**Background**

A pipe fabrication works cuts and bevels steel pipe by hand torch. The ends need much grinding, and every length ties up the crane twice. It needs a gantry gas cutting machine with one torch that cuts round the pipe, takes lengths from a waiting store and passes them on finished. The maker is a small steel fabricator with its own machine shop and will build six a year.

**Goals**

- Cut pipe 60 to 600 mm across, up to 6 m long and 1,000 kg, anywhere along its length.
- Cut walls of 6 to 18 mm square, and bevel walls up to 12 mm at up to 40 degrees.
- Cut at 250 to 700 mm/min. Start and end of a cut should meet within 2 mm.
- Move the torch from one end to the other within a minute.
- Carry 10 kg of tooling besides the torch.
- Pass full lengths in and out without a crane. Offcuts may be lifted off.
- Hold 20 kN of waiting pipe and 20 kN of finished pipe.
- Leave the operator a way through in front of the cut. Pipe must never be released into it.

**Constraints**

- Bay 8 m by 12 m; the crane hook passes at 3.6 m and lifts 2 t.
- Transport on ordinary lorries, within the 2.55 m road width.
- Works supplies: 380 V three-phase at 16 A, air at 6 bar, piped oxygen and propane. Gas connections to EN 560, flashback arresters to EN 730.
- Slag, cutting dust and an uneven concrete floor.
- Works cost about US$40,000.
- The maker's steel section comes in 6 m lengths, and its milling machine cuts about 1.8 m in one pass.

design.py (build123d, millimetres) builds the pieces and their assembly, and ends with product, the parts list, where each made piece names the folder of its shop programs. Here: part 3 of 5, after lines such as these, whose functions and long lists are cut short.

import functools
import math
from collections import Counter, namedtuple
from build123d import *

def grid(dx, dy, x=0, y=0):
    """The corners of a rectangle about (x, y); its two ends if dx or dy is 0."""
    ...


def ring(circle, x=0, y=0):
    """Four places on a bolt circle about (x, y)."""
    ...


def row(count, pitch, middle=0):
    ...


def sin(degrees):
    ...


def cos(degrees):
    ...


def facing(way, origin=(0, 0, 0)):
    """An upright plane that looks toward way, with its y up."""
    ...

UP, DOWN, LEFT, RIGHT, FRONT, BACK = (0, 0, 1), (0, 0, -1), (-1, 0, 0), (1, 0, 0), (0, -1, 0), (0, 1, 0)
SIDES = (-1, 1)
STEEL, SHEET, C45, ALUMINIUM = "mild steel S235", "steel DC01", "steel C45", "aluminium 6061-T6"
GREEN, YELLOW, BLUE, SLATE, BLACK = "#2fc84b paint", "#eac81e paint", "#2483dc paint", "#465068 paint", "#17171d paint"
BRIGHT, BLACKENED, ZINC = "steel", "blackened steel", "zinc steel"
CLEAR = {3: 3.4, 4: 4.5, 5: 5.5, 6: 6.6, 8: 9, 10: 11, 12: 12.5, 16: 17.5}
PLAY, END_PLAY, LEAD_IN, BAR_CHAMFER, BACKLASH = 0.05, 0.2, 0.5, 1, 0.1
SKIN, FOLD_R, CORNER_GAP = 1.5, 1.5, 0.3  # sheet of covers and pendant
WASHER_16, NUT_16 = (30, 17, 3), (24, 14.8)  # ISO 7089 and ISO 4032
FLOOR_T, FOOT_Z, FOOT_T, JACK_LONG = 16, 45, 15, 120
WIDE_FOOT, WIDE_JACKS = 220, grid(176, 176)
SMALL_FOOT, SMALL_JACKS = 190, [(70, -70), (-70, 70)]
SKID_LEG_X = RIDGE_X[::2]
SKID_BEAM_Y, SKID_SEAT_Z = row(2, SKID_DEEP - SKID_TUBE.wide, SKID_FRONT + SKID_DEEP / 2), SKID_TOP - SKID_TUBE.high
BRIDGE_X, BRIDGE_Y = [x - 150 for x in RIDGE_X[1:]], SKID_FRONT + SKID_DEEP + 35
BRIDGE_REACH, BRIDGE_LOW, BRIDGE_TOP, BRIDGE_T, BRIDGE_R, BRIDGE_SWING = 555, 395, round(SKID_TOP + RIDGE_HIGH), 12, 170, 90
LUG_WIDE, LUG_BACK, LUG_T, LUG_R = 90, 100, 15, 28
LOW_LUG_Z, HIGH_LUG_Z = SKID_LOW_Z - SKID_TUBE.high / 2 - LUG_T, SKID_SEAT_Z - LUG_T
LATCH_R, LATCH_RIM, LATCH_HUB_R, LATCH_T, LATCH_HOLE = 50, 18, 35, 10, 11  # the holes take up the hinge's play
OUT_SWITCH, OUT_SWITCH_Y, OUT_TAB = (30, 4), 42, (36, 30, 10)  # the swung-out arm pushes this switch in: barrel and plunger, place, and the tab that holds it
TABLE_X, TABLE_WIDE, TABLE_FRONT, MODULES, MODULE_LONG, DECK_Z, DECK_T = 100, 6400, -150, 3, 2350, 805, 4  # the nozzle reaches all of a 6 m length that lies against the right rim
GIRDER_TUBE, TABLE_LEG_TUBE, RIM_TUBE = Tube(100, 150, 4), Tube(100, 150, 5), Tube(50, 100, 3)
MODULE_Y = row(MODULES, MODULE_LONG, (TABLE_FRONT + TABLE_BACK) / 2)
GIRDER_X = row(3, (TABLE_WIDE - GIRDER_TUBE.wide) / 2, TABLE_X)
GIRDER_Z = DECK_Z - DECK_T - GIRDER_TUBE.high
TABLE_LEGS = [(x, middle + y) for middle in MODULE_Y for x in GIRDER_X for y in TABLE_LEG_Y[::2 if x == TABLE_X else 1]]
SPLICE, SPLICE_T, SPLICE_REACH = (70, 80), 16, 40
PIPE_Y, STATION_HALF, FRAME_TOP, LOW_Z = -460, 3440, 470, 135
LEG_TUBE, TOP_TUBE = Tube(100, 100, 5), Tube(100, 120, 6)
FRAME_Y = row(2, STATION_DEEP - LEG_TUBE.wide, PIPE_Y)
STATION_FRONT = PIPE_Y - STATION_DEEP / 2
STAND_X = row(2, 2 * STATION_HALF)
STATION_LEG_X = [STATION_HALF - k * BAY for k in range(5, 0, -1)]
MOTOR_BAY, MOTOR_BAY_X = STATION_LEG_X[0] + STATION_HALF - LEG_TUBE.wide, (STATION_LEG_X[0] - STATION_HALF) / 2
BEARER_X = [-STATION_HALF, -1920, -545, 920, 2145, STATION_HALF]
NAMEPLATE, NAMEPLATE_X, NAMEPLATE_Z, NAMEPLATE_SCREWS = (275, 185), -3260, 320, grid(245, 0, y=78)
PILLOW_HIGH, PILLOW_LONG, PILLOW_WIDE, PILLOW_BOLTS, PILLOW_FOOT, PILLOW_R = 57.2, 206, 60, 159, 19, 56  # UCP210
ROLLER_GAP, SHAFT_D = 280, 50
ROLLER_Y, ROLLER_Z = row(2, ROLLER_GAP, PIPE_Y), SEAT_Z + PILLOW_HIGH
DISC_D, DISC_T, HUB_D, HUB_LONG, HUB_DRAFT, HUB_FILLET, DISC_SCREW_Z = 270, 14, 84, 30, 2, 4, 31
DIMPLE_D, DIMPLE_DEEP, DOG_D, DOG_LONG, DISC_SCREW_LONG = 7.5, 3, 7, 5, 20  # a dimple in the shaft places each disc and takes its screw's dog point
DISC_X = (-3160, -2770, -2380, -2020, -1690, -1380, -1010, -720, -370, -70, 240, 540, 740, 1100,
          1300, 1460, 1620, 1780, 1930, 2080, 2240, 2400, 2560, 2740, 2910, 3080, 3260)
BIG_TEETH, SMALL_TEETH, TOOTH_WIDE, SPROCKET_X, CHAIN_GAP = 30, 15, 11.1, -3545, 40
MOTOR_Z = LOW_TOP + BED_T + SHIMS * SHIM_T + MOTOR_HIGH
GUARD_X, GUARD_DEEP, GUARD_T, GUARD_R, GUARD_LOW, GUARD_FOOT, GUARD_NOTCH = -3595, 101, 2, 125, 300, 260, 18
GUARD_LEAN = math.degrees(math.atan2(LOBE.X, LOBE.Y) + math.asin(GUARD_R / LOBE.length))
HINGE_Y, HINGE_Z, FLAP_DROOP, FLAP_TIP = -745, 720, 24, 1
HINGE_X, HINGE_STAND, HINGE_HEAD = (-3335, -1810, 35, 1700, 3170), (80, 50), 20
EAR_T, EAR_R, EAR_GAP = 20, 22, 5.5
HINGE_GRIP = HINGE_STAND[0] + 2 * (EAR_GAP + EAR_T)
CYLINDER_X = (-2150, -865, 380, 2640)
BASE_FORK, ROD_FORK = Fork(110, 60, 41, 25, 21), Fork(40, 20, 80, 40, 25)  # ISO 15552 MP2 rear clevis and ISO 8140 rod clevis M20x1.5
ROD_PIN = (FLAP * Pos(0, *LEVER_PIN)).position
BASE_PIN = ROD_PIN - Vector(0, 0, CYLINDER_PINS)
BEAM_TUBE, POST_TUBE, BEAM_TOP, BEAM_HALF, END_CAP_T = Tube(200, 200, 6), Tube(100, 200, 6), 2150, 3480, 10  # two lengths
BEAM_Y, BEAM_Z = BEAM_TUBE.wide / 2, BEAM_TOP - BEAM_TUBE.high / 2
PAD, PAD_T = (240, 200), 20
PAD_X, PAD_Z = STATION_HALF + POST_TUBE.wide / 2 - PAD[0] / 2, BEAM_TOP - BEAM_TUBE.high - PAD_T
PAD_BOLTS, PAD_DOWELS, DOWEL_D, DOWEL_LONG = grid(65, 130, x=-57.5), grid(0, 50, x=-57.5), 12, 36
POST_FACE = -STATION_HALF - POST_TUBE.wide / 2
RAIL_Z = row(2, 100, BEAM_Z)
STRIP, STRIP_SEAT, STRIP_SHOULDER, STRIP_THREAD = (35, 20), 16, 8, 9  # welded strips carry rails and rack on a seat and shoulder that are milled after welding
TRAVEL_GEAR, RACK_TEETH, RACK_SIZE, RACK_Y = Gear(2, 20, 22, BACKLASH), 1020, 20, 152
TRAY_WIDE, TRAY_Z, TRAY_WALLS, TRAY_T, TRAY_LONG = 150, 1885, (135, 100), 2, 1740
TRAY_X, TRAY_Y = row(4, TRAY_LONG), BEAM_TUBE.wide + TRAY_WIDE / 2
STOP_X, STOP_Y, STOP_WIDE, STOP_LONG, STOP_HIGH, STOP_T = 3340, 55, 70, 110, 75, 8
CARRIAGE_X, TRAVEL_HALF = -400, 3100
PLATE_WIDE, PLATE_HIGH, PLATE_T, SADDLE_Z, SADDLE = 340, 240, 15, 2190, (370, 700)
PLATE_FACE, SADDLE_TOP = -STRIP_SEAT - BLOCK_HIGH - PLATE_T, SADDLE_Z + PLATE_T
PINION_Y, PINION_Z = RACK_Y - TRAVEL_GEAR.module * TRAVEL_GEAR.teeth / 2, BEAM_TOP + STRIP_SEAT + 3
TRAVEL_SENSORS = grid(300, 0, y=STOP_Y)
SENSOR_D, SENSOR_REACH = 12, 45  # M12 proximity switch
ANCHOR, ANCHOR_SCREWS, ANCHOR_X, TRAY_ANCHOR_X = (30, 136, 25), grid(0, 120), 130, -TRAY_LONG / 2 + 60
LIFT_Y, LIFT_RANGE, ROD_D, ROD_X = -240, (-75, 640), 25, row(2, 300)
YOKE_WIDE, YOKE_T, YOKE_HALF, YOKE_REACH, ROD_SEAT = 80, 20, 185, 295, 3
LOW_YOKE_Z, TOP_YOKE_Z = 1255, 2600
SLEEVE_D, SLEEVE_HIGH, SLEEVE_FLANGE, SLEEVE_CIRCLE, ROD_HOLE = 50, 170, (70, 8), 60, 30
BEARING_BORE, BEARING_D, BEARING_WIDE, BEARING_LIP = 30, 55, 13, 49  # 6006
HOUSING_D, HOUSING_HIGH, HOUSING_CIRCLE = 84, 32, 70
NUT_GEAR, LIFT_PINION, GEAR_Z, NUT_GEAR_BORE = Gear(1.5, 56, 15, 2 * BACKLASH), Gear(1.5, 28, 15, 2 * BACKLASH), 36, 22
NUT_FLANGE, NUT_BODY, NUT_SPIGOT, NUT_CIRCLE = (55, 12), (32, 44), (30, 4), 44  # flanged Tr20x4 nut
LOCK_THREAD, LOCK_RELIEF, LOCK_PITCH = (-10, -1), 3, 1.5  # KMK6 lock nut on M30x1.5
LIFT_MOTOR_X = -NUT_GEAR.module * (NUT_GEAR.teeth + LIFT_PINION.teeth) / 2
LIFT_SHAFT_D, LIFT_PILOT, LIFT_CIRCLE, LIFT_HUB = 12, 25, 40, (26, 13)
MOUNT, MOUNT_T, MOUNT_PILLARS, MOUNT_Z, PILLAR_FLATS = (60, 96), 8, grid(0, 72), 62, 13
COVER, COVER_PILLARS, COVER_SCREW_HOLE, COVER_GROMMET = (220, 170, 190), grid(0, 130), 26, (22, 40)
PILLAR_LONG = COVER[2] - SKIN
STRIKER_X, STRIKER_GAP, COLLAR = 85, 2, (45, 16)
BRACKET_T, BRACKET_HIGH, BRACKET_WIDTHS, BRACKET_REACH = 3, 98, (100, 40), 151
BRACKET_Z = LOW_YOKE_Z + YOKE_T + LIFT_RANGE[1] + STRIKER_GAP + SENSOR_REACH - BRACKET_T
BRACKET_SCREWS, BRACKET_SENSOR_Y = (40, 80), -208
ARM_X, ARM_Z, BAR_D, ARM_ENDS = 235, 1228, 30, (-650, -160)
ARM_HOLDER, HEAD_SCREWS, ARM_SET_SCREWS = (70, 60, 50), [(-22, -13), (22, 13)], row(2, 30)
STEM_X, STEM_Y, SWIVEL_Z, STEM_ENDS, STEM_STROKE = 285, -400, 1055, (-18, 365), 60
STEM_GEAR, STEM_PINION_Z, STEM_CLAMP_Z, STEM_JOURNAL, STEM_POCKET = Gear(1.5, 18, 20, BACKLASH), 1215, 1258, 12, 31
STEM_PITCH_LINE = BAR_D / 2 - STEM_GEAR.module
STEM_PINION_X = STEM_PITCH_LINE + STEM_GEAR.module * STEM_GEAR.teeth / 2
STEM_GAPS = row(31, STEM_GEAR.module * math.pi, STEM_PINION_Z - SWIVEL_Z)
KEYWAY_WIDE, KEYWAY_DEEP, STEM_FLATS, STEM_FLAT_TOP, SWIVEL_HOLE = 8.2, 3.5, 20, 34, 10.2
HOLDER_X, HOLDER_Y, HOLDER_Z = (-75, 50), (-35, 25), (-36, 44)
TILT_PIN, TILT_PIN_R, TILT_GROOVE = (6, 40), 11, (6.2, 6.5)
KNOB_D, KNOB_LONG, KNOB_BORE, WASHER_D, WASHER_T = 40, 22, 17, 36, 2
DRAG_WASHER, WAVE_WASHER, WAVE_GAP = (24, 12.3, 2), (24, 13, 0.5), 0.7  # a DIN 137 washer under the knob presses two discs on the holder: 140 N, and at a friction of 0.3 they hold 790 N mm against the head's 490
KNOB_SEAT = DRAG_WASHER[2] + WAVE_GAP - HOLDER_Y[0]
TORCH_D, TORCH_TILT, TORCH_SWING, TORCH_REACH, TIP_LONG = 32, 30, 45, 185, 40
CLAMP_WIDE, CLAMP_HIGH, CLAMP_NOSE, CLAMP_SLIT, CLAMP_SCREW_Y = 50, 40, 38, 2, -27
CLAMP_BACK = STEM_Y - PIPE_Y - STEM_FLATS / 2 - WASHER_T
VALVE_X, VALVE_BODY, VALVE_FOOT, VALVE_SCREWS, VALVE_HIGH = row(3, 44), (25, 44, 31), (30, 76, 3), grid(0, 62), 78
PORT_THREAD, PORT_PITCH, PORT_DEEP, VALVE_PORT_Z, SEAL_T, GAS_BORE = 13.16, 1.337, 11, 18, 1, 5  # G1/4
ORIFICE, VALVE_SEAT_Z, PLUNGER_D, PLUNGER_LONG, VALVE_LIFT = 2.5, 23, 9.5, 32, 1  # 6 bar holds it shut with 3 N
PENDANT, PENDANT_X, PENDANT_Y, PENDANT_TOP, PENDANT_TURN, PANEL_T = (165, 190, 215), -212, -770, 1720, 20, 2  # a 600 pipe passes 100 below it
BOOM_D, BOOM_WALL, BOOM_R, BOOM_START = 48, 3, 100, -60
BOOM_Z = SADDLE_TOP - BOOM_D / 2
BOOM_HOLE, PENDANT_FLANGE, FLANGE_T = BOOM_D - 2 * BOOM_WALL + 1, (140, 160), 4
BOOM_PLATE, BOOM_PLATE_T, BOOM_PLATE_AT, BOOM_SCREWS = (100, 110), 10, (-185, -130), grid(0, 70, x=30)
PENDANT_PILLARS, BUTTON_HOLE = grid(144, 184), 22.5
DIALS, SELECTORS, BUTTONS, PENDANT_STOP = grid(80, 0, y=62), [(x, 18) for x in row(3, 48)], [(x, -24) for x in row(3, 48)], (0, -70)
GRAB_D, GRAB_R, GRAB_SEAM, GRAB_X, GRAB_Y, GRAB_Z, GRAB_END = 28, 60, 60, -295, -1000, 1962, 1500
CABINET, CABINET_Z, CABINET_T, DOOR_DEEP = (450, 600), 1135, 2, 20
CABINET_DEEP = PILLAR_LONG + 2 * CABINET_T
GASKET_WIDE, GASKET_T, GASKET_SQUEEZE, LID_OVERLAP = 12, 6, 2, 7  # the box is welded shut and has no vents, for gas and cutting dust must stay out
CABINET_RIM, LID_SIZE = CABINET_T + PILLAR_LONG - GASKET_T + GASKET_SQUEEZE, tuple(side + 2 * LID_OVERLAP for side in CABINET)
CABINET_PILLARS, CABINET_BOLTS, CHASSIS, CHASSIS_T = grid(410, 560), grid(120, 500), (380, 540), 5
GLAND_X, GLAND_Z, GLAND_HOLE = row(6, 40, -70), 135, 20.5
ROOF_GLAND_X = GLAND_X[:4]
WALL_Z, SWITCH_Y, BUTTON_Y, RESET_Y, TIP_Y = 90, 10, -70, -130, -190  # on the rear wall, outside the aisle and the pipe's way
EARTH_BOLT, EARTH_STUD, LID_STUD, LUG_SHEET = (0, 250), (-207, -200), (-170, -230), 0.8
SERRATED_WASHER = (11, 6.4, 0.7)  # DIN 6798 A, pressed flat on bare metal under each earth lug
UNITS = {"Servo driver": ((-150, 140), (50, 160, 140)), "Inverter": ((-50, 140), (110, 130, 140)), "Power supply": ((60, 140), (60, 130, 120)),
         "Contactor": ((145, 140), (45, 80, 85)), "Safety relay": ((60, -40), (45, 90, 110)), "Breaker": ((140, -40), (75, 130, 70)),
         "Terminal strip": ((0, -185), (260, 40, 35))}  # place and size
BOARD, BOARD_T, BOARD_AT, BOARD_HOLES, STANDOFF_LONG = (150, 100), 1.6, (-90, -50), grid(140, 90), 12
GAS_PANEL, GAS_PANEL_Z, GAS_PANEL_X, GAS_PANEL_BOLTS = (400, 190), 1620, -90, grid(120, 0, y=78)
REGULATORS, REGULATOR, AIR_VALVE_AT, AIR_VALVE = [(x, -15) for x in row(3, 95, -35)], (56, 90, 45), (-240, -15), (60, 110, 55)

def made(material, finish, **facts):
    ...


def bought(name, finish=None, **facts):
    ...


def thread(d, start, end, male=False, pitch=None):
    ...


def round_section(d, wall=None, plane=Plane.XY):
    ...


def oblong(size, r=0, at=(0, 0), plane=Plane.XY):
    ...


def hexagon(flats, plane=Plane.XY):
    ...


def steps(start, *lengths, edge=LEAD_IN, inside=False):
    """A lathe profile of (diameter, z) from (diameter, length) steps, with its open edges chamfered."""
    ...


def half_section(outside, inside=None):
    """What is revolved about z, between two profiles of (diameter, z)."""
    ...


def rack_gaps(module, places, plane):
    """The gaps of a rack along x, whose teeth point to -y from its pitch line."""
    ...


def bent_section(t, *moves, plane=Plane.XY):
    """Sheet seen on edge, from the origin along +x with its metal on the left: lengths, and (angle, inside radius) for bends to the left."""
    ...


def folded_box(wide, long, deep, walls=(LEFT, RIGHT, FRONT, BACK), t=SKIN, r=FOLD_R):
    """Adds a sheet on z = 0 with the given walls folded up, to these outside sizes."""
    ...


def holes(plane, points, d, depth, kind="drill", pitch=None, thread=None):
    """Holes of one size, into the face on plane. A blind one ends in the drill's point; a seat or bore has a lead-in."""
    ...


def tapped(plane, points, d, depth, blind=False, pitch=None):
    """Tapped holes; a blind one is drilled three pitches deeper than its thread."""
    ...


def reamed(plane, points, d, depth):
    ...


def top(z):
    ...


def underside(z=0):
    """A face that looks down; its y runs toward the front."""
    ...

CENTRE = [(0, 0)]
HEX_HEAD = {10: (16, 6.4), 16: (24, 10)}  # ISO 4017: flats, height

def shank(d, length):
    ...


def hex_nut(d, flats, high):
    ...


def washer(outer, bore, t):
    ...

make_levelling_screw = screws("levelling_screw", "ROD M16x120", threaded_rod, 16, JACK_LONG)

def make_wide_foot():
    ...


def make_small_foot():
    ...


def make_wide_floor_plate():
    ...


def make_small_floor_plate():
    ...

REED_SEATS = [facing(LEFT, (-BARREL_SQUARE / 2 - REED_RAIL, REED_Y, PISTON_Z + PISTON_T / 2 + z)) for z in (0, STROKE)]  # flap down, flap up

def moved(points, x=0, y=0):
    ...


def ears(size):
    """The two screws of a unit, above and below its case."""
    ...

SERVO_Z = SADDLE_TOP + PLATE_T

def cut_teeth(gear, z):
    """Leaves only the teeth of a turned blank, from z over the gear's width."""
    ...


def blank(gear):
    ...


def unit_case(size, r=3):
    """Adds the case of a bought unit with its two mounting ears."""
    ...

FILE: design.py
@made(C45, BLACKENED, threads=[thread(BEARING_BORE, (0, 0, LOCK_THREAD[0]), (0, 0, LOCK_THREAD[1]), True, LOCK_PITCH)])
def make_nut_gear():
    """Carries the lead nut; z = 0 is the lower bearing's lower face."""
    seat, face = 2 * BEARING_WIDE, GEAR_Z + NUT_GEAR.wide
    with BuildPart() as gear:
        outside = steps(LOCK_THREAD[0], (BEARING_BORE + 0.01, seat - LOCK_THREAD[0]), (37, GEAR_Z - seat), blank(NUT_GEAR))
        recess = NUT_SPIGOT[1] + 1
        revolve(half_section(outside, steps(LOCK_THREAD[0], (NUT_GEAR_BORE, face - recess - LOCK_THREAD[0]), (NUT_SPIGOT[0], recess), inside=True)), Axis.Z)
        extrude(round_section(BEARING_BORE + 1, 1.7, top(LOCK_THREAD[1])), LOCK_RELIEF, mode=Mode.SUBTRACT)
        cut_teeth(NUT_GEAR, GEAR_Z)
        tapped(top(face), ring(NUT_CIRCLE), 5, NUT_GEAR.wide)
    return gear.part


BEARING = "ball bearing 6006-2RS, 30 x 55 x 13"


@bought(BEARING, BRIGHT, material="steel", grams=45)
def make_bearing_inner_ring():
    with BuildPart() as inner:
        revolve(half_section(steps(0, (39, 4), (42, 5), (39, 4), edge=0), steps(0, (BEARING_BORE, BEARING_WIDE), inside=True)), Axis.Z)
    return inner.part


@bought(BEARING, BRIGHT, material="steel", grams=70)
def make_bearing_outer_ring():
    with BuildPart() as outer:
        seals = steps(0, (47, 0.5), (39.06, 3.47), (42.06, 5.06), (39.06, 3.47), (47, 0.5), edge=0)
        revolve(half_section(steps(0, (BEARING_D, BEARING_WIDE)), seals), Axis.Z)
    return outer.part


@bought("self-locking bearing nut KMK6, M30x1.5", BLACKENED, material="steel", grams=40, threads=[thread(BEARING_BORE, (0, 0, 0), (0, 0, -9), pitch=LOCK_PITCH)])
def make_lock_nut():
    with BuildPart() as nut:
        revolve(half_section([(45, -9), (45, -2), (38, 0)], [(BEARING_BORE, -9), (BEARING_BORE, 0)]), Axis.Z)
        with PolarLocations(22.5, 4):
            Box(4, 5, 20, mode=Mode.SUBTRACT)
    return nut.part


@made(STEEL, BLACKENED)
def make_nut_housing():
    """Shuts the two bearings in against the saddle."""
    seat = 2 * BEARING_WIDE + 0.1
    with BuildPart() as housing:
        revolve(half_section(steps(0, (HOUSING_D, HOUSING_HIGH)), steps(0, (BEARING_D, seat), (BEARING_LIP, HOUSING_HIGH - seat), inside=True)), Axis.Z)
        tapped(underside(), ring(HOUSING_CIRCLE), 6, 13, blind=True)
    return housing.part


@made(C45, BLACKENED)
def make_lift_pinion():
    with BuildPart() as pinion:
        revolve(half_section(steps(-LIFT_HUB[1], LIFT_HUB, blank(LIFT_PINION)), steps(-LIFT_HUB[1], (LIFT_SHAFT_D, LIFT_HUB[1] + LIFT_PINION.wide), inside=True)), Axis.Z)
        cut_teeth(LIFT_PINION, 0)
        tapped(facing(RIGHT, (LIFT_HUB[0] / 2, 0, -LIFT_HUB[1] / 2)), CENTRE, 5, 9)
    return pinion.part


LIFT_MOTOR = "DC motor 24 V 60 W, 3000 rpm, with encoder, EMI suppression and 4:1 planetary gearbox"
LIFT_MOTOR_LONG, LIFT_FLAT = 116, 5


@bought(LIFT_MOTOR, "#30333a paint", material="steel", grams=950, threads=[thread(5, (x, y, 0), (x, y, 10)) for x, y in ring(LIFT_CIRCLE)])
def make_lift_motor():
    with BuildPart() as motor:
        revolve(half_section(steps(-3, (LIFT_PILOT - PLAY, 3), (52, 36), (48, 70), (40, LIFT_MOTOR_LONG - 106))), Axis.Z)
        holes(underside(-3), CENTRE, LIFT_SHAFT_D + 2 * PLAY, 33)
        holes(underside(), ring(LIFT_CIRCLE), 5, 10)
    return motor.part


@bought(LIFT_MOTOR, BRIGHT, material="steel", grams=65)
def make_lift_motor_shaft():
    end = GEAR_Z - LIFT_HUB[1] - MOUNT_Z - MOUNT_T
    with BuildPart() as shaft:
        extrude(round_section(LIFT_SHAFT_D - 0.01, plane=top(end)), 30 - PLAY - end)
        extrude(oblong((4, LIFT_SHAFT_D), at=(LIFT_FLAT + 2, 0), plane=top(end)), 25, mode=Mode.SUBTRACT)
    return shaft.part


@made(STEEL, ZINC)
def make_motor_mount():
    with BuildPart() as mount:
        extrude(oblong(MOUNT, 8), MOUNT_T)
        reamed(top(MOUNT_T), CENTRE, LIFT_PILOT, MOUNT_T)
        holes(top(MOUNT_T), ring(LIFT_CIRCLE), CLEAR[5], MOUNT_T)
        holes(top(MOUNT_T), MOUNT_PILLARS, CLEAR[6], MOUNT_T)
    return mount.part


def pillar(long):
    with BuildPart() as bar:
        extrude(hexagon(PILLAR_FLATS), long)
        for end in (underside(), top(long)):
            tapped(end, CENTRE, 6, 14, blind=True)
    return bar.part


@made("free-cutting steel 11SMnPb30", ZINC)
def make_motor_pillar():
    return pillar(MOUNT_Z)


@made("free-cutting steel 11SMnPb30", ZINC)
def make_cover_pillar():
    return pillar(PILLAR_LONG)


@made(SHEET, SLATE)
def make_lift_cover():
    """Its front lies on z = 0, and its roof is the wall at +y."""
    wide, deep, high = COVER
    roof = facing(BACK, (0, high / 2, deep / 2))
    with BuildPart() as cover:
        folded_box(wide, high, deep - SKIN, (LEFT, RIGHT, BACK))
        holes(roof, CENTRE, COVER_SCREW_HOLE, SKIN)
        holes(roof, COVER_PILLARS, CLEAR[6], SKIN)
        holes(roof, [(STRIKER_X, 0)], CLEAR[SENSOR_D], SKIN)
    return cover.part


@made(SHEET, SLATE)
def make_lift_cover_back():
    with BuildPart() as back:
        extrude(oblong((COVER[0], COVER[2]), 2), SKIN)
        with Locations((LIFT_MOTOR_X, COVER_GROMMET[1])):
            Hole(COVER_GROMMET[0] / 2)
    return back.part


@bought("rubber grommet for a 22 hole, bore 16", "black rubber", material="rubber", grams=3)
def make_grommet():
    with BuildPart() as grommet:
        revolve(half_section(steps(-2, (COVER_GROMMET[0] + 4, 2), (COVER_GROMMET[0], SKIN), (COVER_GROMMET[0] + 4, 2), edge=0), steps(-2, (16, SKIN + 4), inside=True)), Axis.Z)
    return grommet.part


@made("aluminium 5052-H32", "aluminium")
def make_limit_bracket():
    """Holds the lift's upper limit switch over the low yoke. Its upright leg stands at y = 0."""
    wide, narrow = BRACKET_WIDTHS
    bend, shoulder = 2 * BRACKET_T + 1, 30
    with BuildPart() as bracket:
        edge = Plane.YZ.shift_origin((0, -BRACKET_REACH, 0))
        extrude(bent_section(BRACKET_T, BRACKET_REACH - bend, (90, BRACKET_T + 1), BRACKET_HIGH - bend, plane=edge), wide / 2, both=True)
        for plane, long in ((Plane.XZ, BRACKET_HIGH), (underside(BRACKET_T), BRACKET_REACH)):
            with BuildSketch(plane):
                for side in SIDES:
                    Polygon(*[(side * wide / 2, shoulder), (side * wide / 2, long), (side * narrow / 2, long)][::side], align=None)
            extrude(amount=BRACKET_T, mode=Mode.SUBTRACT)
        holes(facing(BACK), [(0, z) for z in BRACKET_SCREWS], CLEAR[6], BRACKET_T)
        holes(top(BRACKET_T), [(0, BRACKET_SENSOR_Y - PLATE_FACE)], CLEAR[SENSOR_D], BRACKET_T)
    return bracket.part


def yoke_seats():
    """Cuts the seats for the rods in the face on z = 0, and the holes for the three end screws."""
    holes(Plane.XY, [(x, 0) for x in ROD_X], ROD_D + PLAY, ROD_SEAT, "seat")
    holes(Plane.XY, [(x, 0) for x in (ROD_X[0], 0, ROD_X[1])], CLEAR[10], YOKE_T)


@made(ALUMINIUM, "aluminium", threads=[thread(10, (STRIKER_X, 0, 0), (STRIKER_X, 0, -YOKE_T))])
def make_top_yoke():
    with BuildPart() as yoke:
        extrude(oblong((2 * YOKE_HALF, YOKE_WIDE)), -YOKE_T)
        yoke_seats()
        tapped(Plane.XY, [(STRIKER_X, 0)], 10, YOKE_T)
    return yoke.part


@made(ALUMINIUM, "aluminium")
def make_low_yoke():
    with BuildPart() as yoke:
        extrude(oblong((YOKE_HALF + YOKE_REACH, YOKE_WIDE), at=((YOKE_REACH - YOKE_HALF) / 2, 0)), -YOKE_T)
        yoke_seats()
        holes(Plane.XY, moved(HEAD_SCREWS, ARM_X), CLEAR[6], YOKE_T)
        tapped(Plane.XY, [p for x in VALVE_X for p in moved(VALVE_SCREWS, ARM_X + x)], 4, 11, blind=True)
    return yoke.part


# ======== Torch head


@made(ALUMINIUM, "black anodised aluminium")
def make_arm_holder():
    roof = LOW_YOKE_Z - ARM_Z
    with BuildPart() as holder:
        extrude(oblong(ARM_HOLDER, plane=top(roof)), -ARM_HOLDER[2])
        holes(facing(FRONT, (0, -ARM_HOLDER[1] / 2, 0)), CENTRE, BAR_D + PLAY, ARM_HOLDER[1], "bore")
        tapped(top(roof), HEAD_SCREWS, 6, 12, blind=True)
        tapped(underside(roof - ARM_HOLDER[2]), [(0, y) for y in ARM_SET_SCREWS], 8, ARM_HOLDER[2] - roof - BAR_D / 2 + 3)
    return holder.part


@made(C45, BLACKENED)
def make_torch_arm():
    with BuildPart() as arm:
        extrude(round_section(BAR_D, plane=Plane.XZ), ARM_ENDS[1] - ARM_ENDS[0])
        chamfer(arm.edges().filter_by(GeomType.CIRCLE), BAR_CHAMFER)
    return arm.part


@made(ALUMINIUM, "#8c8794 anodised aluminium")
def make_stem_holder():
    """The stem runs on z, and the arm passes it along y."""
    front, back = facing(FRONT, (0, HOLDER_Y[0], 0)), facing(BACK, (0, HOLDER_Y[1], 0))
    deep = HOLDER_Y[1] - HOLDER_Y[0]
    with BuildPart() as holder:
        extrude(oblong((HOLDER_X[1] - HOLDER_X[0], deep), at=(sum(HOLDER_X) / 2, sum(HOLDER_Y) / 2), plane=top(HOLDER_Z[0])), HOLDER_Z[1] - HOLDER_Z[0])
        holes(back, [(STEM_X - ARM_X, 0)], BAR_D + PLAY, deep, "bore")
        holes(back, [(-STEM_PINION_X, STEM_PINION_Z - ARM_Z)], STEM_POCKET, HOLDER_Y[1] + STEM_GEAR.wide / 2 + DRAG_WASHER[2], "seat")
        reamed(back, [(-STEM_PINION_X, STEM_PINION_Z - ARM_Z)], STEM_JOURNAL, deep)
        holes(underside(HOLDER_Z[0]), CENTRE, BAR_D + PLAY, HOLDER_Z[1] - HOLDER_Z[0], "bore")
        tapped(front, [(0, STEM_CLAMP_Z - ARM_Z)], 8, -HOLDER_Y[0] - BAR_D / 2 + 3)
        tapped(facing(LEFT, (HOLDER_X[0], sum(HOLDER_Y) / 2, 0)), [(y, 0) for y in ARM_SET_SCREWS], 8, ARM_X - STEM_X - HOLDER_X[0] - BAR_D / 2 + 3)
    return holder.part


@made(C45, BRIGHT)
def make_torch_stem():
    """z = 0 is the swivel. The keyway's ends stop the slide on the clamp screw."""
    with BuildPart() as stem:
        extrude(round_section(BAR_D, plane=top(STEM_ENDS[0])), STEM_ENDS[1] - STEM_ENDS[0])
        chamfer(stem.edges().filter_by(GeomType.CIRCLE), BAR_CHAMFER)
        extrude(rack_gaps(STEM_GEAR.module, STEM_GAPS, Plane((STEM_PITCH_LINE, 0, 0), x_dir=UP, z_dir=FRONT)), BAR_D, both=True, mode=Mode.SUBTRACT)
        with BuildSketch(facing(FRONT, (0, KEYWAY_DEEP - BAR_D / 2, STEM_CLAMP_Z - SWIVEL_Z))):
            SlotOverall(2 * STEM_STROKE + 8, KEYWAY_WIDE, rotation=90)
        extrude(amount=KEYWAY_DEEP, mode=Mode.SUBTRACT)
        for side in SIDES:
            extrude(oblong((BAR_D, 10), at=(0, side * (STEM_FLATS + 10) / 2), plane=top(STEM_FLAT_TOP)), STEM_ENDS[0] - STEM_FLAT_TOP, mode=Mode.SUBTRACT)
        holes(facing(FRONT, (0, -STEM_FLATS / 2, 0)), CENTRE, SWIVEL_HOLE, STEM_FLATS)
        with BuildSketch(facing(FRONT, (0, -STEM_FLATS / 2, 0))):  # the tilt pin runs in this groove
            SlotArc(Edge.make_circle(TILT_PIN_R, start_angle=90 - TORCH_SWING, end_angle=90 + TORCH_SWING), TILT_GROOVE[0])
        extrude(amount=-TILT_GROOVE[1], mode=Mode.SUBTRACT)
    return stem.part


@made(C45, BLACKENED)
def make_stem_pinion():
    journal = KNOB_SEAT + KNOB_BORE - STEM_GEAR.wide / 2  # the knob stops on its end
    with BuildPart() as pinion:
        revolve(half_section(steps(-STEM_GEAR.wide / 2, blank(STEM_GEAR), (STEM_JOURNAL - PLAY, journal))), Axis.Z)
        cut_teeth(STEM_GEAR, -STEM_GEAR.wide / 2)
    return pinion.part


@bought("knurled knob 40, bore 12", "#b8b4bc anodised aluminium", material="aluminium", grams=45, threads=[thread(5, (13, 0, 6), (STEM_JOURNAL / 2, 0, 6))])
def make_stem_knob():
    with BuildPart() as knob:
        revolve(half_section(steps(0, (26, 12), (KNOB_D, KNOB_LONG - 12), edge=1)), Axis.Z)
        with PolarLocations(KNOB_D / 2 + 1, 12):
            Cylinder(2.5, 2 * KNOB_LONG, mode=Mode.SUBTRACT)
        holes(underside(), CENTRE, STEM_JOURNAL, KNOB_BORE)
        tapped(facing(RIGHT, (13, 0, 6)), CENTRE, 5, 9)
    return knob.part


@made("brass C260", "brass")
def make_drag_washer():
    return washer(*DRAG_WASHER)


@bought("star knob screw M8x30", "black plastic", material="steel", grams=30, threads=[thread(8, (0, 0, 0), (0, 0, -30), True)])
def make_stem_clamp_screw():
    with BuildPart() as knob:
        revolve(half_section(shank(8, 30) + [(14, 0), (14, 8), (32, 11), (32, 18), (28, 20)]), Axis.Z)
        with PolarLocations(19, 6):
            Cylinder(6, 44, mode=Mode.SUBTRACT)
    return knob.part


@made("brass C260", "brass")
def make_friction_washer():
    with BuildPart() as disc:
        extrude(round_section(WASHER_D), WASHER_T)
        holes(top(WASHER_T), CENTRE, SWIVEL_HOLE, WASHER_T)
        holes(top(WASHER_T), [(0, TILT_PIN_R)], CLEAR[6], WASHER_T)
    return disc.part


@bought("clamping lever with M10x45 screw", "#55565f paint", material="steel", grams=130, threads=[thread(10, (0, 0, 0), (0, 0, -45), True)])
def make_swivel_lever():
    with BuildPart() as lever:
        revolve(half_section(shank(10, 45) + [(20, 0), (20, 28), (16, 30)]), Axis.Z)
        extrude(oblong((105, 12), 5, (47.5, 0), top(18)), 10)
    return lever.part


@made(ALUMINIUM, "#a9a2b0 anodised aluminium")
def make_torch_clamp():
    side = facing(RIGHT, (CLAMP_WIDE / 2, CLAMP_SCREW_Y, 0))
    with BuildPart() as clamp:
        extrude(oblong((CLAMP_WIDE, CLAMP_NOSE + CLAMP_BACK), at=(0, (CLAMP_BACK - CLAMP_NOSE) / 2)), CLAMP_HIGH / 2, both=True)
        holes(top(CLAMP_HIGH / 2), CENTRE, TORCH_D, CLAMP_HIGH, "bore")
        tapped(facing(BACK, (0, CLAMP_BACK, 0)), CENTRE, 10, CLAMP_BACK - TORCH_D / 2 + 3)
        reamed(facing(BACK, (0, CLAMP_BACK, 0)), [(0, TILT_PIN_R)], TILT_PIN[0], CLAMP_BACK - TORCH_D / 2 + 1)
        holes(side, CENTRE, CLEAR[6], CLAMP_WIDE / 2)
        tapped(facing(LEFT, (-CLAMP_WIDE / 2, CLAMP_SCREW_Y, 0)), CENTRE, 6, CLAMP_WIDE / 2)
        extrude(oblong((CLAMP_SLIT, CLAMP_NOSE), at=(0, -CLAMP_NOSE / 2)), CLAMP_HIGH, both=True, mode=Mode.SUBTRACT)
    return clamp.part


TORCH_PORTS, TORCH_PORT_Z, TORCH_PORT_Y, TORCH_NOSE = row(3, 16), 40, -40, TIP_LONG - TORCH_REACH


@bought("three-hose oxy-propane machine cutting torch, 32 barrel, with hand valves", "#b9a58c brass", material="brass", grams=1100,
        threads=[thread(16, (0, 0, TORCH_NOSE), (0, 0, TORCH_NOSE + 12), pitch=1)])
def make_cutting_torch():
    with BuildPart() as torch:
        revolve(half_section(steps(TORCH_NOSE, (26, 14), (TORCH_D - 0.02, TORCH_PORT_Z - 14 - TORCH_NOSE - 14))), Axis.Z)
        extrude(oblong((50, 32), 5, plane=top(TORCH_PORT_Z)), 14, both=True)
        for x in TORCH_PORTS:
            extrude(round_section(10, plane=facing(FRONT, (x, -16, TORCH_PORT_Z))), -TORCH_PORT_Y - 16)
        for way, reach in ((LEFT, 25), (RIGHT, 25), (UP, 14)):  # fuel, heating and cutting oxygen valves
            seat = Plane(Vector(way) * reach + Vector(0, 0, TORCH_PORT_Z), z_dir=way)
            extrude(hexagon(12, seat), 7)
            extrude(round_section(22, plane=seat.offset(7)), 7)
        holes(underside(TORCH_NOSE), CENTRE, 16, 12)
    return torch.part


@bought("propane cutting nozzle no. 1, for 5 to 20 mm", "copper", material="copper", grams=70, threads=[thread(16, (0, 0, 0), (0, 0, 10), True, 1)])
def make_cutting_nozzle():
    with BuildPart() as nozzle:
        revolve(half_section([(8, -TIP_LONG), (15, -20), (15, -6), (16, -6), (16, 10)], [(1.2, -TIP_LONG), (1.2, -20), (3, -18), (3, 10)]), Axis.Z)
        extrude(hexagon(20), -6)
        Hole(0.6)
    return nozzle.part


GAS_VALVE = "direct-acting solenoid valve 2/2, normally closed, 24 V 8 W, G1/4, orifice 2.5, FKM seat, 0 to 10 bar, for oxygen and propane, supplied oxygen-clean and leak-tested"
VALVE_PORTS = [facing(way, (0, way[1] * VALVE_BODY[1] / 2, VALVE_PORT_Z)) for way in (BACK, FRONT)]  # inlet and outlet
STUD_LONG, NIPPLE_LONG, ARRESTER_LONG = 9, 44, 72
STUD_THREAD = [thread(PORT_THREAD, (0, 0, 0), (0, 0, -STUD_LONG), True, PORT_PITCH)]


@bought(GAS_VALVE, "black plastic", material="brass", grams=330, threads=[thread(PORT_THREAD, port.origin, port.offset(-PORT_DEEP).origin, pitch=PORT_PITCH) for port in VALVE_PORTS])
def make_gas_valve():
    """A whole valve with its own raised seat; the gas presses it shut."""
    floor = VALVE_SEAT_Z - 2
    with BuildPart() as valve:
        extrude(oblong(VALVE_FOOT, 3), VALVE_FOOT[2])
        extrude(oblong(VALVE_BODY, 1), VALVE_BODY[2])
        extrude(oblong((30, 38), 5, plane=top(VALVE_BODY[2] + 2)), 39)  # coil
        extrude(round_section(16), VALVE_HIGH)
        holes(top(VALVE_FOOT[2]), VALVE_SCREWS, CLEAR[4], VALVE_FOOT[2])
        for port, rise, d, reach in zip(VALVE_PORTS, (2, -2), (GAS_BORE, 4), (18, 23)):
            holes(port, CENTRE, PORT_THREAD, PORT_DEEP)
            holes(port, [(0, rise)], d, reach)
        extrude(round_section(14, 5, top(floor)), 8, mode=Mode.SUBTRACT)
        extrude(round_section(PLUNGER_D + PLAY, plane=top(VALVE_SEAT_Z)), PLUNGER_LONG + VALVE_LIFT, mode=Mode.SUBTRACT)
        extrude(round_section(ORIFICE, plane=top(VALVE_SEAT_Z)), -7, mode=Mode.SUBTRACT)
    return valve.part


@bought(GAS_VALVE, BRIGHT, material="stainless steel", grams=17)
def make_gas_valve_plunger():
    """The valve's own spring holds its FKM disc on the seat, and the coil lifts it. Spring and disc are left out"""
    with BuildPart() as plunger:
        extrude(round_section(PLUNGER_D, plane=top(VALVE_SEAT_Z)), PLUNGER_LONG)
    return plunger.part


def gas_fitting(long, body, nut, notched=False):
    """A G1/4 stud, a body, and an EN 560 union nut on a hose tail. The left-hand nut of fuel gas is notched."""
    tail, start = 16, long - 30
    with BuildPart() as fitting:
        revolve(half_section(shank(PORT_THREAD, STUD_LONG) + [(body, 0), (body, start), (8, start), (8, long - 6), (9.5, long - 6), (7.5, long)]), Axis.Z)
        extrude(hexagon(17), 6)
        extrude(hexagon(nut, top(start)), long - tail - start)
        if notched:
            extrude(round_section(2 * nut, nut / 2 - 0.3, top(start + 6)), 1.5, mode=Mode.SUBTRACT)
        Hole(GAS_BORE / 2)
    return fitting.part


@bought("oxygen hose union EN 560, G1/4 right-hand, for 8 mm hose, on a G1/4 stud, oxygen-clean", "brass", material="brass", grams=50, threads=STUD_THREAD)
def make_hose_nipple():
    return gas_fitting(NIPPLE_LONG, 13, 17)


@bought("fuel gas hose union EN 560, G3/8 left-hand, for 8 mm hose, on a G1/4 stud", "brass", material="brass", grams=60, threads=STUD_THREAD)
def make_fuel_nipple():
    return gas_fitting(NIPPLE_LONG, 16, 19, notched=True)


@bought("oxygen flashback arrester EN 730, G1/4 stud to an EN 560 hose union G1/4 right-hand, oxygen-clean", "brass", material="brass", grams=110, threads=STUD_THREAD)
def make_flashback_arrester():
    return gas_fitting(ARRESTER_LONG, 16, 17)

@bought("fuel gas flashback arrester EN 730, G1/4 stud to an EN 560 hose union G3/8 left-hand", "brass", material="brass", grams=120, threads=STUD_THREAD)
def make_fuel_arrester():
    return gas_fitting(ARRESTER_LONG, 16, 19, notched=True)


# ======== Pendant and grab bar


def bent_tube(d, wall, r, *corners):
    with BuildPart() as tube:
        with BuildLine() as path:
            FilletPolyline(*corners, radius=r)
        sweep(round_section(d, wall, Plane(corners[0], z_dir=Vector(corners[1]) - Vector(corners[0]))), path.line)
    return tube.part


BOOM_PATH = [(0, 0, 0), (0, PENDANT_Y - BOOM_START, 0), (0, PENDANT_Y - BOOM_START, PENDANT_TOP + FLANGE_T - BOOM_Z)]
GRAB_START = (GRAB_SEAM - PLATE_WIDE / 2, PLATE_FACE - GRAB_D / 2, GRAB_Z)
GRAB_PATH = [tuple(Vector(p) - Vector(GRAB_START)) for p in (GRAB_START, (GRAB_X, GRAB_START[1], GRAB_Z), (GRAB_X, GRAB_Y, GRAB_Z), (GRAB_X, GRAB_Y, GRAB_END))]


@made(STEEL, SLATE)
def make_pendant_boom():
    return bent_tube(BOOM_D, BOOM_WALL, BOOM_R, *BOOM_PATH)


@made(STEEL, "#5d6678 paint")
def make_grab_bar():
    """Solid bar, welded along the face of the carriage plate."""
    return bent_tube(GRAB_D, None, GRAB_R, *GRAB_PATH)


@bought("rubber cable grommet for a 42 bore, cable 8 to 12", "black rubber", material="rubber", grams=16)
def make_boom_grommet():
    with BuildPart() as grommet:
        revolve(half_section(steps(-12, (BOOM_D - 2 * BOOM_WALL, 12), (BOOM_D, 3), edge=1), steps(-12, (12, 15), inside=True)), Axis.Z)
    return grommet.part


@made(STEEL, SLATE)
def make_boom_plate():
    with BuildPart() as plate:
        extrude(oblong(BOOM_PLATE, 8), BOOM_PLATE_T)
        holes(top(BOOM_PLATE_T), BOOM_SCREWS, CLEAR[8], BOOM_PLATE_T)
    return plate.part


@made(SHEET, "#34405c paint")
def make_pendant_case():
    """Its left side lies on z = 0; its back is the wall at +x, its roof the one at +y."""
    wide, deep, high = PENDANT
    with BuildPart() as case:
        folded_box(deep, high, wide - SKIN, (FRONT, BACK, RIGHT))
        holes(facing(BACK, (0, high / 2, wide / 2)), CENTRE, BOOM_HOLE, SKIN)
        holes(facing(RIGHT, (deep / 2, 0, wide / 2)), [(z, x) for x, z in PENDANT_PILLARS], CLEAR[6], SKIN)
    return case.part


@made(STEEL, "#34405c paint")
def make_pendant_flange():
    """Spreads the boom's load over the thin roof."""
    with BuildPart() as flange:
        extrude(oblong(PENDANT_FLANGE, 8), FLANGE_T)
        Hole(BOOM_HOLE / 2)
    return flange.part


@made(SHEET, "#34405c paint")
def make_pendant_side():
    with BuildPart() as side:
        extrude(oblong(PENDANT[1:], 2), SKIN)
    return side.part


@made("aluminium 5052-H32", "#d5dde6 anodised aluminium")
def make_pendant_panel():
    with BuildPart() as panel:
        extrude(oblong((PENDANT[0], PENDANT[2]), 3), PANEL_T)
        with Locations(*PENDANT_PILLARS):
            Hole(CLEAR[6] / 2)
        with Locations(*DIALS, *SELECTORS, *BUTTONS, PENDANT_STOP):
            Hole(BUTTON_HOLE / 2)
    return panel.part


BUTTON_BACK = 45
BUTTON_THREAD = [thread(22, (0, 0, 0), (0, 0, -14), True, 1)]


def operator(*head):
    """Adds a 22 mm panel device (IEC 60947-5-1) with its bezel and this head."""
    revolve(half_section([(19, -BUTTON_BACK), (19, -14), (22, -14), (22, 0), (29, 0), (29, 5), *head]), Axis.Z)


@bought("emergency stop button 22 mm, two NC contacts", "red plastic", material="PA6", grams=60, threads=BUTTON_THREAD)
def make_stop_button():
    with BuildPart() as button:
        operator((20, 6), (20, 16), (40, 18), (40, 25), (28, 30))
    return button.part


@bought("push button 22 mm, 24 V", "#1f7a48 plastic", material="PA6", grams=35, threads=BUTTON_THREAD)
def make_push_button():
    with BuildPart() as button:
        operator((22, 6), (22, 10), (20, 11))
    return button.part


@bought("selector switch 22 mm, three positions, 24 V", "black plastic", material="PA6", grams=40, threads=BUTTON_THREAD)
def make_jog_switch():
    with BuildPart() as switch:
        operator((24, 6), (24, 10))
        extrude(oblong((7, 26), 3, plane=top(10)), 12)
    return switch.part


@bought("potentiometer 10 k with 22 mm dial", "black plastic", material="PA6", grams=40, threads=BUTTON_THREAD)
def make_speed_dial():
    with BuildPart() as dial:
        operator((24, 6), (21, 22))
    return dial.part


@bought("main switch, three poles, 400 V 20 A, 22 mm mount", "red plastic", material="PA6", grams=120, threads=BUTTON_THREAD)
def make_main_switch():
    with BuildPart() as switch:
        operator((46, 5), (46, 12))
        extrude(oblong((10, 44), 4, plane=top(12)), 14)
    return switch.part


@bought("panel nut M22x1", "black plastic", material="PA6", grams=3, threads=[thread(22, (0, 0, 0), (0, 0, 5), pitch=1)])
def make_panel_nut():
    return hex_nut(22, 27, 5)


# ======== Control box and gas panel


REAR_WALL = facing(LEFT, (-CABINET[0] / 2, 0, WALL_Z))
OPERATORS = [(-y, 0) for y in (SWITCH_Y, BUTTON_Y, RESET_Y, TIP_Y)]  # main switch, stop, reset and tip


@made(SHEET, BLUE)
def make_control_box():
    """Back and sides; roof and floor are welded on all round."""
    with BuildPart() as box:
        folded_box(CABINET[0], CABINET[1] - 2 * CABINET_T, CABINET_RIM, (LEFT, RIGHT), CABINET_T, CABINET_T)
        holes(top(CABINET_T), [*CABINET_BOLTS, *CABINET_PILLARS, EARTH_BOLT], CLEAR[6], CABINET_T)
        holes(top(CABINET_T), [EARTH_STUD], 6, CABINET_T)
        holes(REAR_WALL, OPERATORS, BUTTON_HOLE, CABINET_T)
    return box.part


def box_end(glands):
    """Its back edge lies on y = 0."""
    with BuildPart() as end:
        with BuildSketch() as outline:
            Rectangle(CABINET[0], CABINET_RIM, align=(Align.CENTER, Align.MIN))
            fillet(outline.vertices().group_by(Axis.Y)[0], 2 * CABINET_T)
        extrude(amount=CABINET_T)
        holes(top(CABINET_T), [(x, GLAND_Z) for x in glands], GLAND_HOLE, CABINET_T)
    return end.part


@made(SHEET, BLUE)
def make_control_box_roof():
    return box_end(ROOF_GLAND_X)


@made(SHEET, BLUE)
def make_control_box_floor():
    return box_end(GLAND_X)


@made(SHEET, BLUE)
def make_control_box_lid():
    """Reaches over the box on all four sides; the pillars set how far its gasket is squeezed."""
    with BuildPart() as lid:
        folded_box(*LID_SIZE, DOOR_DEEP, t=CABINET_T, r=CABINET_T)
        holes(top(CABINET_T), CABINET_PILLARS, CLEAR[6], CABINET_T)
        holes(top(CABINET_T), [LID_STUD], 6, CABINET_T)
    return lid.part


@bought("self-adhesive EPDM foam gasket strip 12 x 6, 2.1 m", "black rubber", material="foam", grams=25)
def make_lid_gasket():
    outside = [side - 4 * CABINET_T for side in LID_SIZE]
    with BuildPart() as gasket:
        extrude(oblong(outside), GASKET_T)
        extrude(oblong([side - 2 * GASKET_WIDE for side in outside]), GASKET_T, mode=Mode.SUBTRACT)
    return gasket.part


@bought("ring cable lug M6 for 2.5 mm2", "tin", material="copper", grams=2)
def make_earth_lug():
    with BuildPart() as lug:
        extrude(round_section(12), LUG_SHEET)
        extrude(oblong((5, 16), at=(0, 10)), LUG_SHEET)
        extrude(oblong((5, 8), 1, (0, 14)), 4)
        Hole(3.2)
    return lug.part


UNIT_SCREWS = [p for place, size in UNITS.values() for p in moved(ears(size), *place)]
GAS_SCREWS = [p for place in REGULATORS for p in moved(ears(REGULATOR), *place)] + moved(ears(AIR_VALVE), *AIR_VALVE_AT)


@made(STEEL, ZINC)
def make_chassis_plate():
    with BuildPart() as plate:
        extrude(oblong(CHASSIS, 6), CHASSIS_T)
        with Locations(*CABINET_BOLTS, EARTH_BOLT):
            Hole(CLEAR[6] / 2)
        tapped(top(CHASSIS_T), UNIT_SCREWS, 4, CHASSIS_T)
        reamed(top(CHASSIS_T), moved(BOARD_HOLES, *BOARD_AT), 4.2, CHASSIS_T)
    return plate.part


@made("FR4", "green")
def make_control_board():
    with BuildPart() as board:
        extrude(oblong(BOARD, 3), BOARD_T)
        with Locations(*BOARD_HOLES):
            Hole(1.6)
    return board.part


def electric_unit(name, fins=0):
    """A case on two ears, stepped down to its terminals at both ends."""
    size = UNITS[name][1]
    with BuildPart() as unit:
        unit_case(size)
        with Locations(*((0, side * size[1] / 2, size[2]) for side in SIDES)):
            Box(size[0], size[1] / 4, size[2] / 2, mode=Mode.SUBTRACT)
        if fins:
            with Locations((0, 0, size[2])), GridLocations(0, 10, 1, fins):
                Box(size[0] - 16, 4, 4, mode=Mode.SUBTRACT)
    return unit.part


@bought("servo driver 400 W, 220 V, 2.8 A, 8.5 A peak, with safe torque off", "#d8d8d2 plastic", material="PC", grams=1000)
def make_servo_driver():
    return electric_unit("Servo driver", 8)


@bought("vector inverter 1.5 kW, 380 V, 4 A, with encoder input, brake relay and safe torque off", "#3a3d44 plastic", material="PC", grams=1500)
def make_inverter():
    return electric_unit("Inverter", 6)


@bought("power supply 220 V to 24 V 10 A", "aluminium", material="aluminium", grams=900)
def make_power_supply():
    return electric_unit("Power supply", 7)


@bought("contactor, four poles, 400 V 18 A, coil 24 V", "#c9c9c4 plastic", material="PA6", grams=400)
def make_contactor():
    return electric_unit("Contactor")


@bought("safety relay, two channels, 24 V, manual reset", "yellow plastic", material="PA6", grams=220)
def make_safety_relay():
    return electric_unit("Safety relay")


@bought("circuit breaker, three poles, 400 V 16 A", "#e2e2de plastic", material="PA6", grams=500)
def make_breaker():
    return electric_unit("Breaker")


@bought("terminal strip with earth bar, 48 ways, 600 V 20 A", "#8e9094 plastic", material="PA6", grams=300)
def make_terminal_strip():
    return electric_unit("Terminal strip")


@bought("cable gland M20x1.5, cable 6 to 14", "black plastic", material="PA6", grams=12, threads=[thread(20, (0, 0, 0), (0, 0, -9), True, 1.5)])
def make_cable_gland():
    with BuildPart() as gland:
        revolve(half_section(shank(20, 9) + [(20, 7), (24, 7), (24, 20), (18, 26)]), Axis.Z)
        extrude(hexagon(24), 4)
        Hole(7)
    return gland.part


@bought("gland lock nut M20x1.5", "black plastic", material="PA6", grams=3, threads=[thread(20, (0, 0, 0), (0, 0, 5), pitch=1.5)])
def make_gland_nut():
    return hex_nut(20, 26, 5)


@made(STEEL, GREEN)
def make_gas_panel():
    with BuildPart() as panel:
        extrude(oblong(GAS_PANEL, 8, (GAS_PANEL_X, 0)), CHASSIS_T)
        with Locations(*GAS_PANEL_BOLTS):
            Hole(CLEAR[6] / 2)
        tapped(top(CHASSIS_T), GAS_SCREWS, 4, CHASSIS_T)
    return panel.part


PORT_X, PORT_OUT, PORT_LONG = 17, 28, 22


def ported_unit(size, outlets):
    """A valve body with its inlet below, its outlets above, a setting knob and a gauge."""
    with BuildPart() as unit:
        unit_case(size, 8)
        face = top(size[2])
        extrude(round_section(44, plane=face.shift_origin((0, -20, size[2]))), 25)
        extrude(round_section(36, plane=top(size[2] + 25).shift_origin((0, -20, size[2] + 25))), 25)
        extrude(round_section(42, plane=face.shift_origin((0, 24, size[2]))), 22)
        for way, places in ((FRONT, [PORT_X]), (BACK, outlets)):
            for x in places:
                extrude(hexagon(14, facing(way, (x, way[1] * size[1] / 2, PORT_OUT))), PORT_LONG)
    return unit.part


@bought("oxygen line regulator 0 to 10 bar with shut-off, filter and gauge, G3/8", "#2f8f86 paint", material="brass", grams=950)
def make_oxygen_regulator():
    return ported_unit(REGULATOR, [PORT_X])


@bought("propane line regulator 0 to 1.5 bar with shut-off and gauge, G3/8 left-hand", "#7a2434 paint", material="brass", grams=950)
def make_fuel_regulator():
    return ported_unit(REGULATOR, [PORT_X])


@bought("5/3 closed-centre solenoid air valve 24 V 3 W with filter regulator, G3/8", "#30343c paint", material="aluminium", grams=600)
def make_air_valve():
    return ported_unit(AIR_VALVE, row(2, 2 * PORT_X))


# ======== Where the pieces stand

FLIP = Rot(180, 0, 0)


def upright(way, x=0, y=0, z=0):
    return Location(facing(way, (x, y, z)))


def along_x(way, x, y, z):
    """For what turns on a shaft along x: its own x points up."""
    return Location(Plane((x, y, z), x_dir=UP, z_dir=way))


def on(frame, points, z=0, turn=Location()):
    return [frame * Pos(x, y, z) * turn for x, y in points]


FLOOR = Location()
SKID_FEET, POST_FEET = on(FLOOR, [(x, y) for y in SKID_BEAM_Y for x in SKID_LEG_X]), on(FLOOR, [(x, BEAM_Y) for x in STAND_X], turn=Rot(0, 0, 90))
STATION_FEET, TABLE_FEET = on(FLOOR, [(x, y) for x in STATION_LEG_X + STAND_X for y in FRAME_Y]), on(FLOOR, TABLE_LEGS)
WIDE_FEET, SMALL_FEET = SKID_FEET + POST_FEET, STATION_FEET + TABLE_FEET
JACKS = [at for feet, jacks in ((WIDE_FEET, WIDE_JACKS), (SMALL_FEET, SMALL_JACKS)) for place in feet for at in on(place, jacks)]
LATCHES = [Pos(x + LATCH_R, BRIDGE_Y, HIGH_LUG_Z + LUG_T) for x in BRIDGE_X]
OUT_SWITCHES = [upright(RIGHT, x + BRIDGE_T / 2 + PLAY + sum(OUT_SWITCH), BRIDGE_Y + OUT_SWITCH_Y, HIGH_LUG_Z + LUG_T + OUT_TAB[1] / 2) for x in BRIDGE_X]
RIM_X, RIM_Z = row(2, TABLE_WIDE - RIM_TUBE.wide, TABLE_X), DECK_Z + RIM_TUBE.high / 2
SPLICES = [upright(BACK, x, y + MODULE_LONG / 2, GIRDER_Z + GIRDER_TUBE.high / 2) * Rot(0, 0, turn) * Pos(across / 2 + SPLICE_REACH, 0)
           for y in MODULE_Y[:-1] for x, turn, across in zip(GIRDER_X, (0, -90, 180), (GIRDER_TUBE.wide, GIRDER_TUBE.high, GIRDER_TUBE.wide))]
MEMBER_Z, BEARER_Z = FRAME_TOP - TOP_TUBE.high / 2, FRAME_TOP + TOP_TUBE.high / 2
NAME_FACE = upright(FRONT, NAMEPLATE_X, STATION_FRONT, NAMEPLATE_Z)
DISCS = [along_x(LEFT, x + DISC_T / 2, y, ROLLER_Z) for y in ROLLER_Y for x in DISC_X]
PILLOWS = [Pos(x, y, ROLLER_Z) for y in ROLLER_Y for x in BEARER_X]
GEARMOTOR, DRIVE_SPROCKET = Pos(MOTOR_BAY_X, PIPE_Y, MOTOR_Z), along_x(RIGHT, SPROCKET_X, PIPE_Y, MOTOR_Z)
GUARD = upright(RIGHT, GUARD_X, PIPE_Y, GUARD_LOW)
BAND = Location(Plane((GUARD_FOOT / 2, 0, 0), x_dir=(sin(GUARD_LEAN), cos(GUARD_LEAN), 0), z_dir=(-cos(GUARD_LEAN), sin(GUARD_LEAN), 0)))
DISC_SCREW_R = (SHAFT_D / 2 - DIMPLE_DEEP - 0.3 * (DIMPLE_D - DOG_D)) + DISC_SCREW_LONG
EAR_X = [x + side * (HINGE_GRIP - EAR_T) / 2 for x in HINGE_X for side in SIDES]
CYLINDERS = [Pos(x, BASE_PIN.Y, BASE_PIN.Z) for x in CYLINDER_X]
REEDS = [CYLINDERS[0] * Location(seat) for seat in REED_SEATS]
HINGE_PINS = [upright(RIGHT, x + HINGE_GRIP / 2, HINGE_Y, HINGE_Z) for x in HINGE_X]
BASE_PINS, CLEVIS_PINS = ([upright(RIGHT, x + fork.wide / 2, pin.Y, pin.Z) for x in CYLINDER_X] for fork, pin in ((BASE_FORK, BASE_PIN), (ROD_FORK, ROD_PIN)))
PIN_TAILS = [at * Pos(0, 0, -grip - END_PLAY - WASHER_16[2]) for pins, grip in ((HINGE_PINS, HINGE_GRIP), (BASE_PINS, BASE_FORK.wide), (CLEVIS_PINS, ROD_FORK.wide)) for at in pins]
ENDS = (Rot(0, 0, 180), Location())
PADS = [Pos(0, BEAM_Y, PAD_Z) * end * Pos(PAD_X, 0, 0) for end in ENDS]
PILLOW_SEATS = [at for block in PILLOWS for at in on(block, grid(0, PILLOW_BOLTS), PILLOW_FOOT - PILLOW_HIGH)]
PAD_SEATS = [at for pad in PADS for at in on(pad, PAD_BOLTS, -PAD_T, FLIP)]
STOPS = [Pos(0, STOP_Y, BEAM_TOP) * end * Pos(STOP_X, 0, 0) for end in ENDS]
RAIL_LINES = [upright(FRONT, 0, -STRIP_SEAT, z) for z in RAIL_Z]
RACK = Pos(0, RACK_Y, BEAM_TOP + STRIP_SEAT)
TRAY_ANCHOR = Pos(TRAY_X[2] + TRAY_ANCHOR_X, TRAY_Y, TRAY_Z + TRAY_T)

CARRIAGE = Pos(CARRIAGE_X, 0, 0)
CARRIAGE_PLATE, SADDLE_FACE = CARRIAGE * upright(FRONT, 0, PLATE_FACE + PLATE_T, SADDLE_Z), CARRIAGE * Pos(0, 0, SADDLE_TOP)
SERVO_AT, SADDLE_ANCHOR = CARRIAGE * Pos(0, PINION_Y, SERVO_Z), CARRIAGE * Pos(ANCHOR_X, TRAY_Y, SADDLE_Z - 2 * ANCHOR[2])
CHAIN_ENDS = [TRAY_ANCHOR, SADDLE_ANCHOR * Pos(0, 0, 2 * ANCHOR[2]) * FLIP]
TRAVEL_RATIO = math.degrees(2 / (TRAVEL_GEAR.module * TRAVEL_GEAR.teeth))  # degrees of the pinion a mm
TRAVEL_PINION = CARRIAGE * Pos(0, PINION_Y, PINION_Z) * Rot(0, 0, 90 + CARRIAGE_X * TRAVEL_RATIO)
LIFT = SADDLE_FACE * Pos(0, LIFT_Y, 0)
LIFT_MOTOR_AT = LIFT * Pos(LIFT_MOTOR_X, 0, MOUNT_Z + MOUNT_T)
MESH = Rot(0, 0, 180 + 180 / LIFT_PINION.teeth)
LIFT_PINION_AT = LIFT * Pos(LIFT_MOTOR_X, 0, GEAR_Z) * MESH
COVER_BACK = LIFT * upright(FRONT, 0, COVER[1] / 2, COVER[2] / 2)
SWITCHES = [*((at, PLATE_T) for at in on(SADDLE_FACE, TRAVEL_SENSORS)), (CARRIAGE * Pos(0, BRACKET_SENSOR_Y, BRACKET_Z + BRACKET_T), BRACKET_T),
            (LIFT * Pos(STRIKER_X, 0, PILLAR_LONG) * FLIP, SKIN)]  # and the wall that each stands in
STRIKER_Z = SADDLE_TOP + PILLAR_LONG + SENSOR_REACH + STRIKER_GAP - LIFT_RANGE[0] + HEX_HEAD[10][1]
LOW_YOKE, TOP_YOKE = CARRIAGE * Pos(0, LIFT_Y, LOW_YOKE_Z + YOKE_T), CARRIAGE * Pos(0, LIFT_Y, TOP_YOKE_Z) * FLIP
COLLARS = [LIFT * Pos(x, 0, z) * Rot(0, 0, -90) for z in (SLEEVE_HIGH - LIFT_RANGE[0], -PLATE_T - LIFT_RANGE[1] - COLLAR[1]) for x in ROD_X]
ARM_HOLDER_AT, STEM_HOLDER = CARRIAGE * Pos(ARM_X, LIFT_Y, ARM_Z), CARRIAGE * Pos(STEM_X, STEM_Y, ARM_Z)
VALVE_BANK, STEM = LOW_YOKE * Pos(ARM_X, 0, 0), CARRIAGE * Pos(STEM_X, STEM_Y, SWIVEL_Z)
VALVES, SEALED = [VALVE_BANK * Pos(x, 0, 0) for x in VALVE_X], Pos(0, 0, SEAL_T)  # fuel, heating oxygen, cutting oxygen
INLETS, OUTLETS = ([valve * Location(port) for valve in VALVES] for port in VALVE_PORTS)
STEM_PINION = CARRIAGE * upright(FRONT, STEM_X + STEM_PINION_X, STEM_Y, STEM_PINION_Z)
KNOB = STEM_PINION * Pos(0, 0, KNOB_SEAT)
TORCH = CARRIAGE * Pos(STEM_X, PIPE_Y, SWIVEL_Z) * Rot(0, -TORCH_TILT, 0)
PENDANT_AT = CARRIAGE * Pos(PENDANT_X, PENDANT_Y, PENDANT_TOP - PENDANT[2] / 2) * Rot(0, 0, PENDANT_TURN)
PANEL = PENDANT_AT * upright(FRONT, 0, -PENDANT[1] / 2 - PANEL_T, 0)

BOX, GAS = upright(LEFT, POST_FACE, BEAM_Y, CABINET_Z), upright(LEFT, POST_FACE, BEAM_Y, GAS_PANEL_Z)
CHASSIS_FACE, GAS_FACE = BOX * Pos(0, 0, CABINET_T + CHASSIS_T), GAS * Pos(0, 0, CHASSIS_T)
BOARD_FACE, LID = BOX * Pos(*BOARD_AT, CABINET_T + STANDOFF_LONG), BOX * Pos(0, 0, CABINET_DEEP) * Rot(0, 180, 0)
SWITCH_AT, STOP_AT, RESET_AT, TIP_AT = on(BOX * Location(REAR_WALL), OPERATORS)
STUDS = [BOX * Pos(*EARTH_STUD), LID * Pos(*LID_STUD)]
EARTH_POINTS = [CHASSIS_FACE * Pos(*EARTH_BOLT) * Rot(0, 0, 180), *(stud * Pos(0, 0, CABINET_T) for stud in STUDS)]
EARTH_LUGS = [at * Pos(0, 0, SERRATED_WASHER[2]) for at in EARTH_POINTS]
GLANDS = [BOX * upright((0, side, 0), x, side * CABINET[1] / 2, GLAND_Z) for side, places in ((-1, GLAND_X), (1, ROOF_GLAND_X)) for x in places]


def unit_at(name):
    return CHASSIS_FACE * Pos(*UNITS[name][0])


if __name__ == "__main__":
    assembly = Compound(children=[
        *[at * make_wide_floor_plate() for at in WIDE_FEET],  # Wide floor plate
        *[at * make_small_floor_plate() for at in SMALL_FEET],  # Small floor plate
        *[at * Pos(0, 0, FOOT_Z) * make_wide_foot() for at in WIDE_FEET],  # Wide foot
        *[at * Pos(0, 0, FOOT_Z) * make_small_foot() for at in SMALL_FEET],  # Small foot
        *[at * Pos(0, 0, JACK_LONG) * make_levelling_screw() for at in JACKS],  # Levelling screw
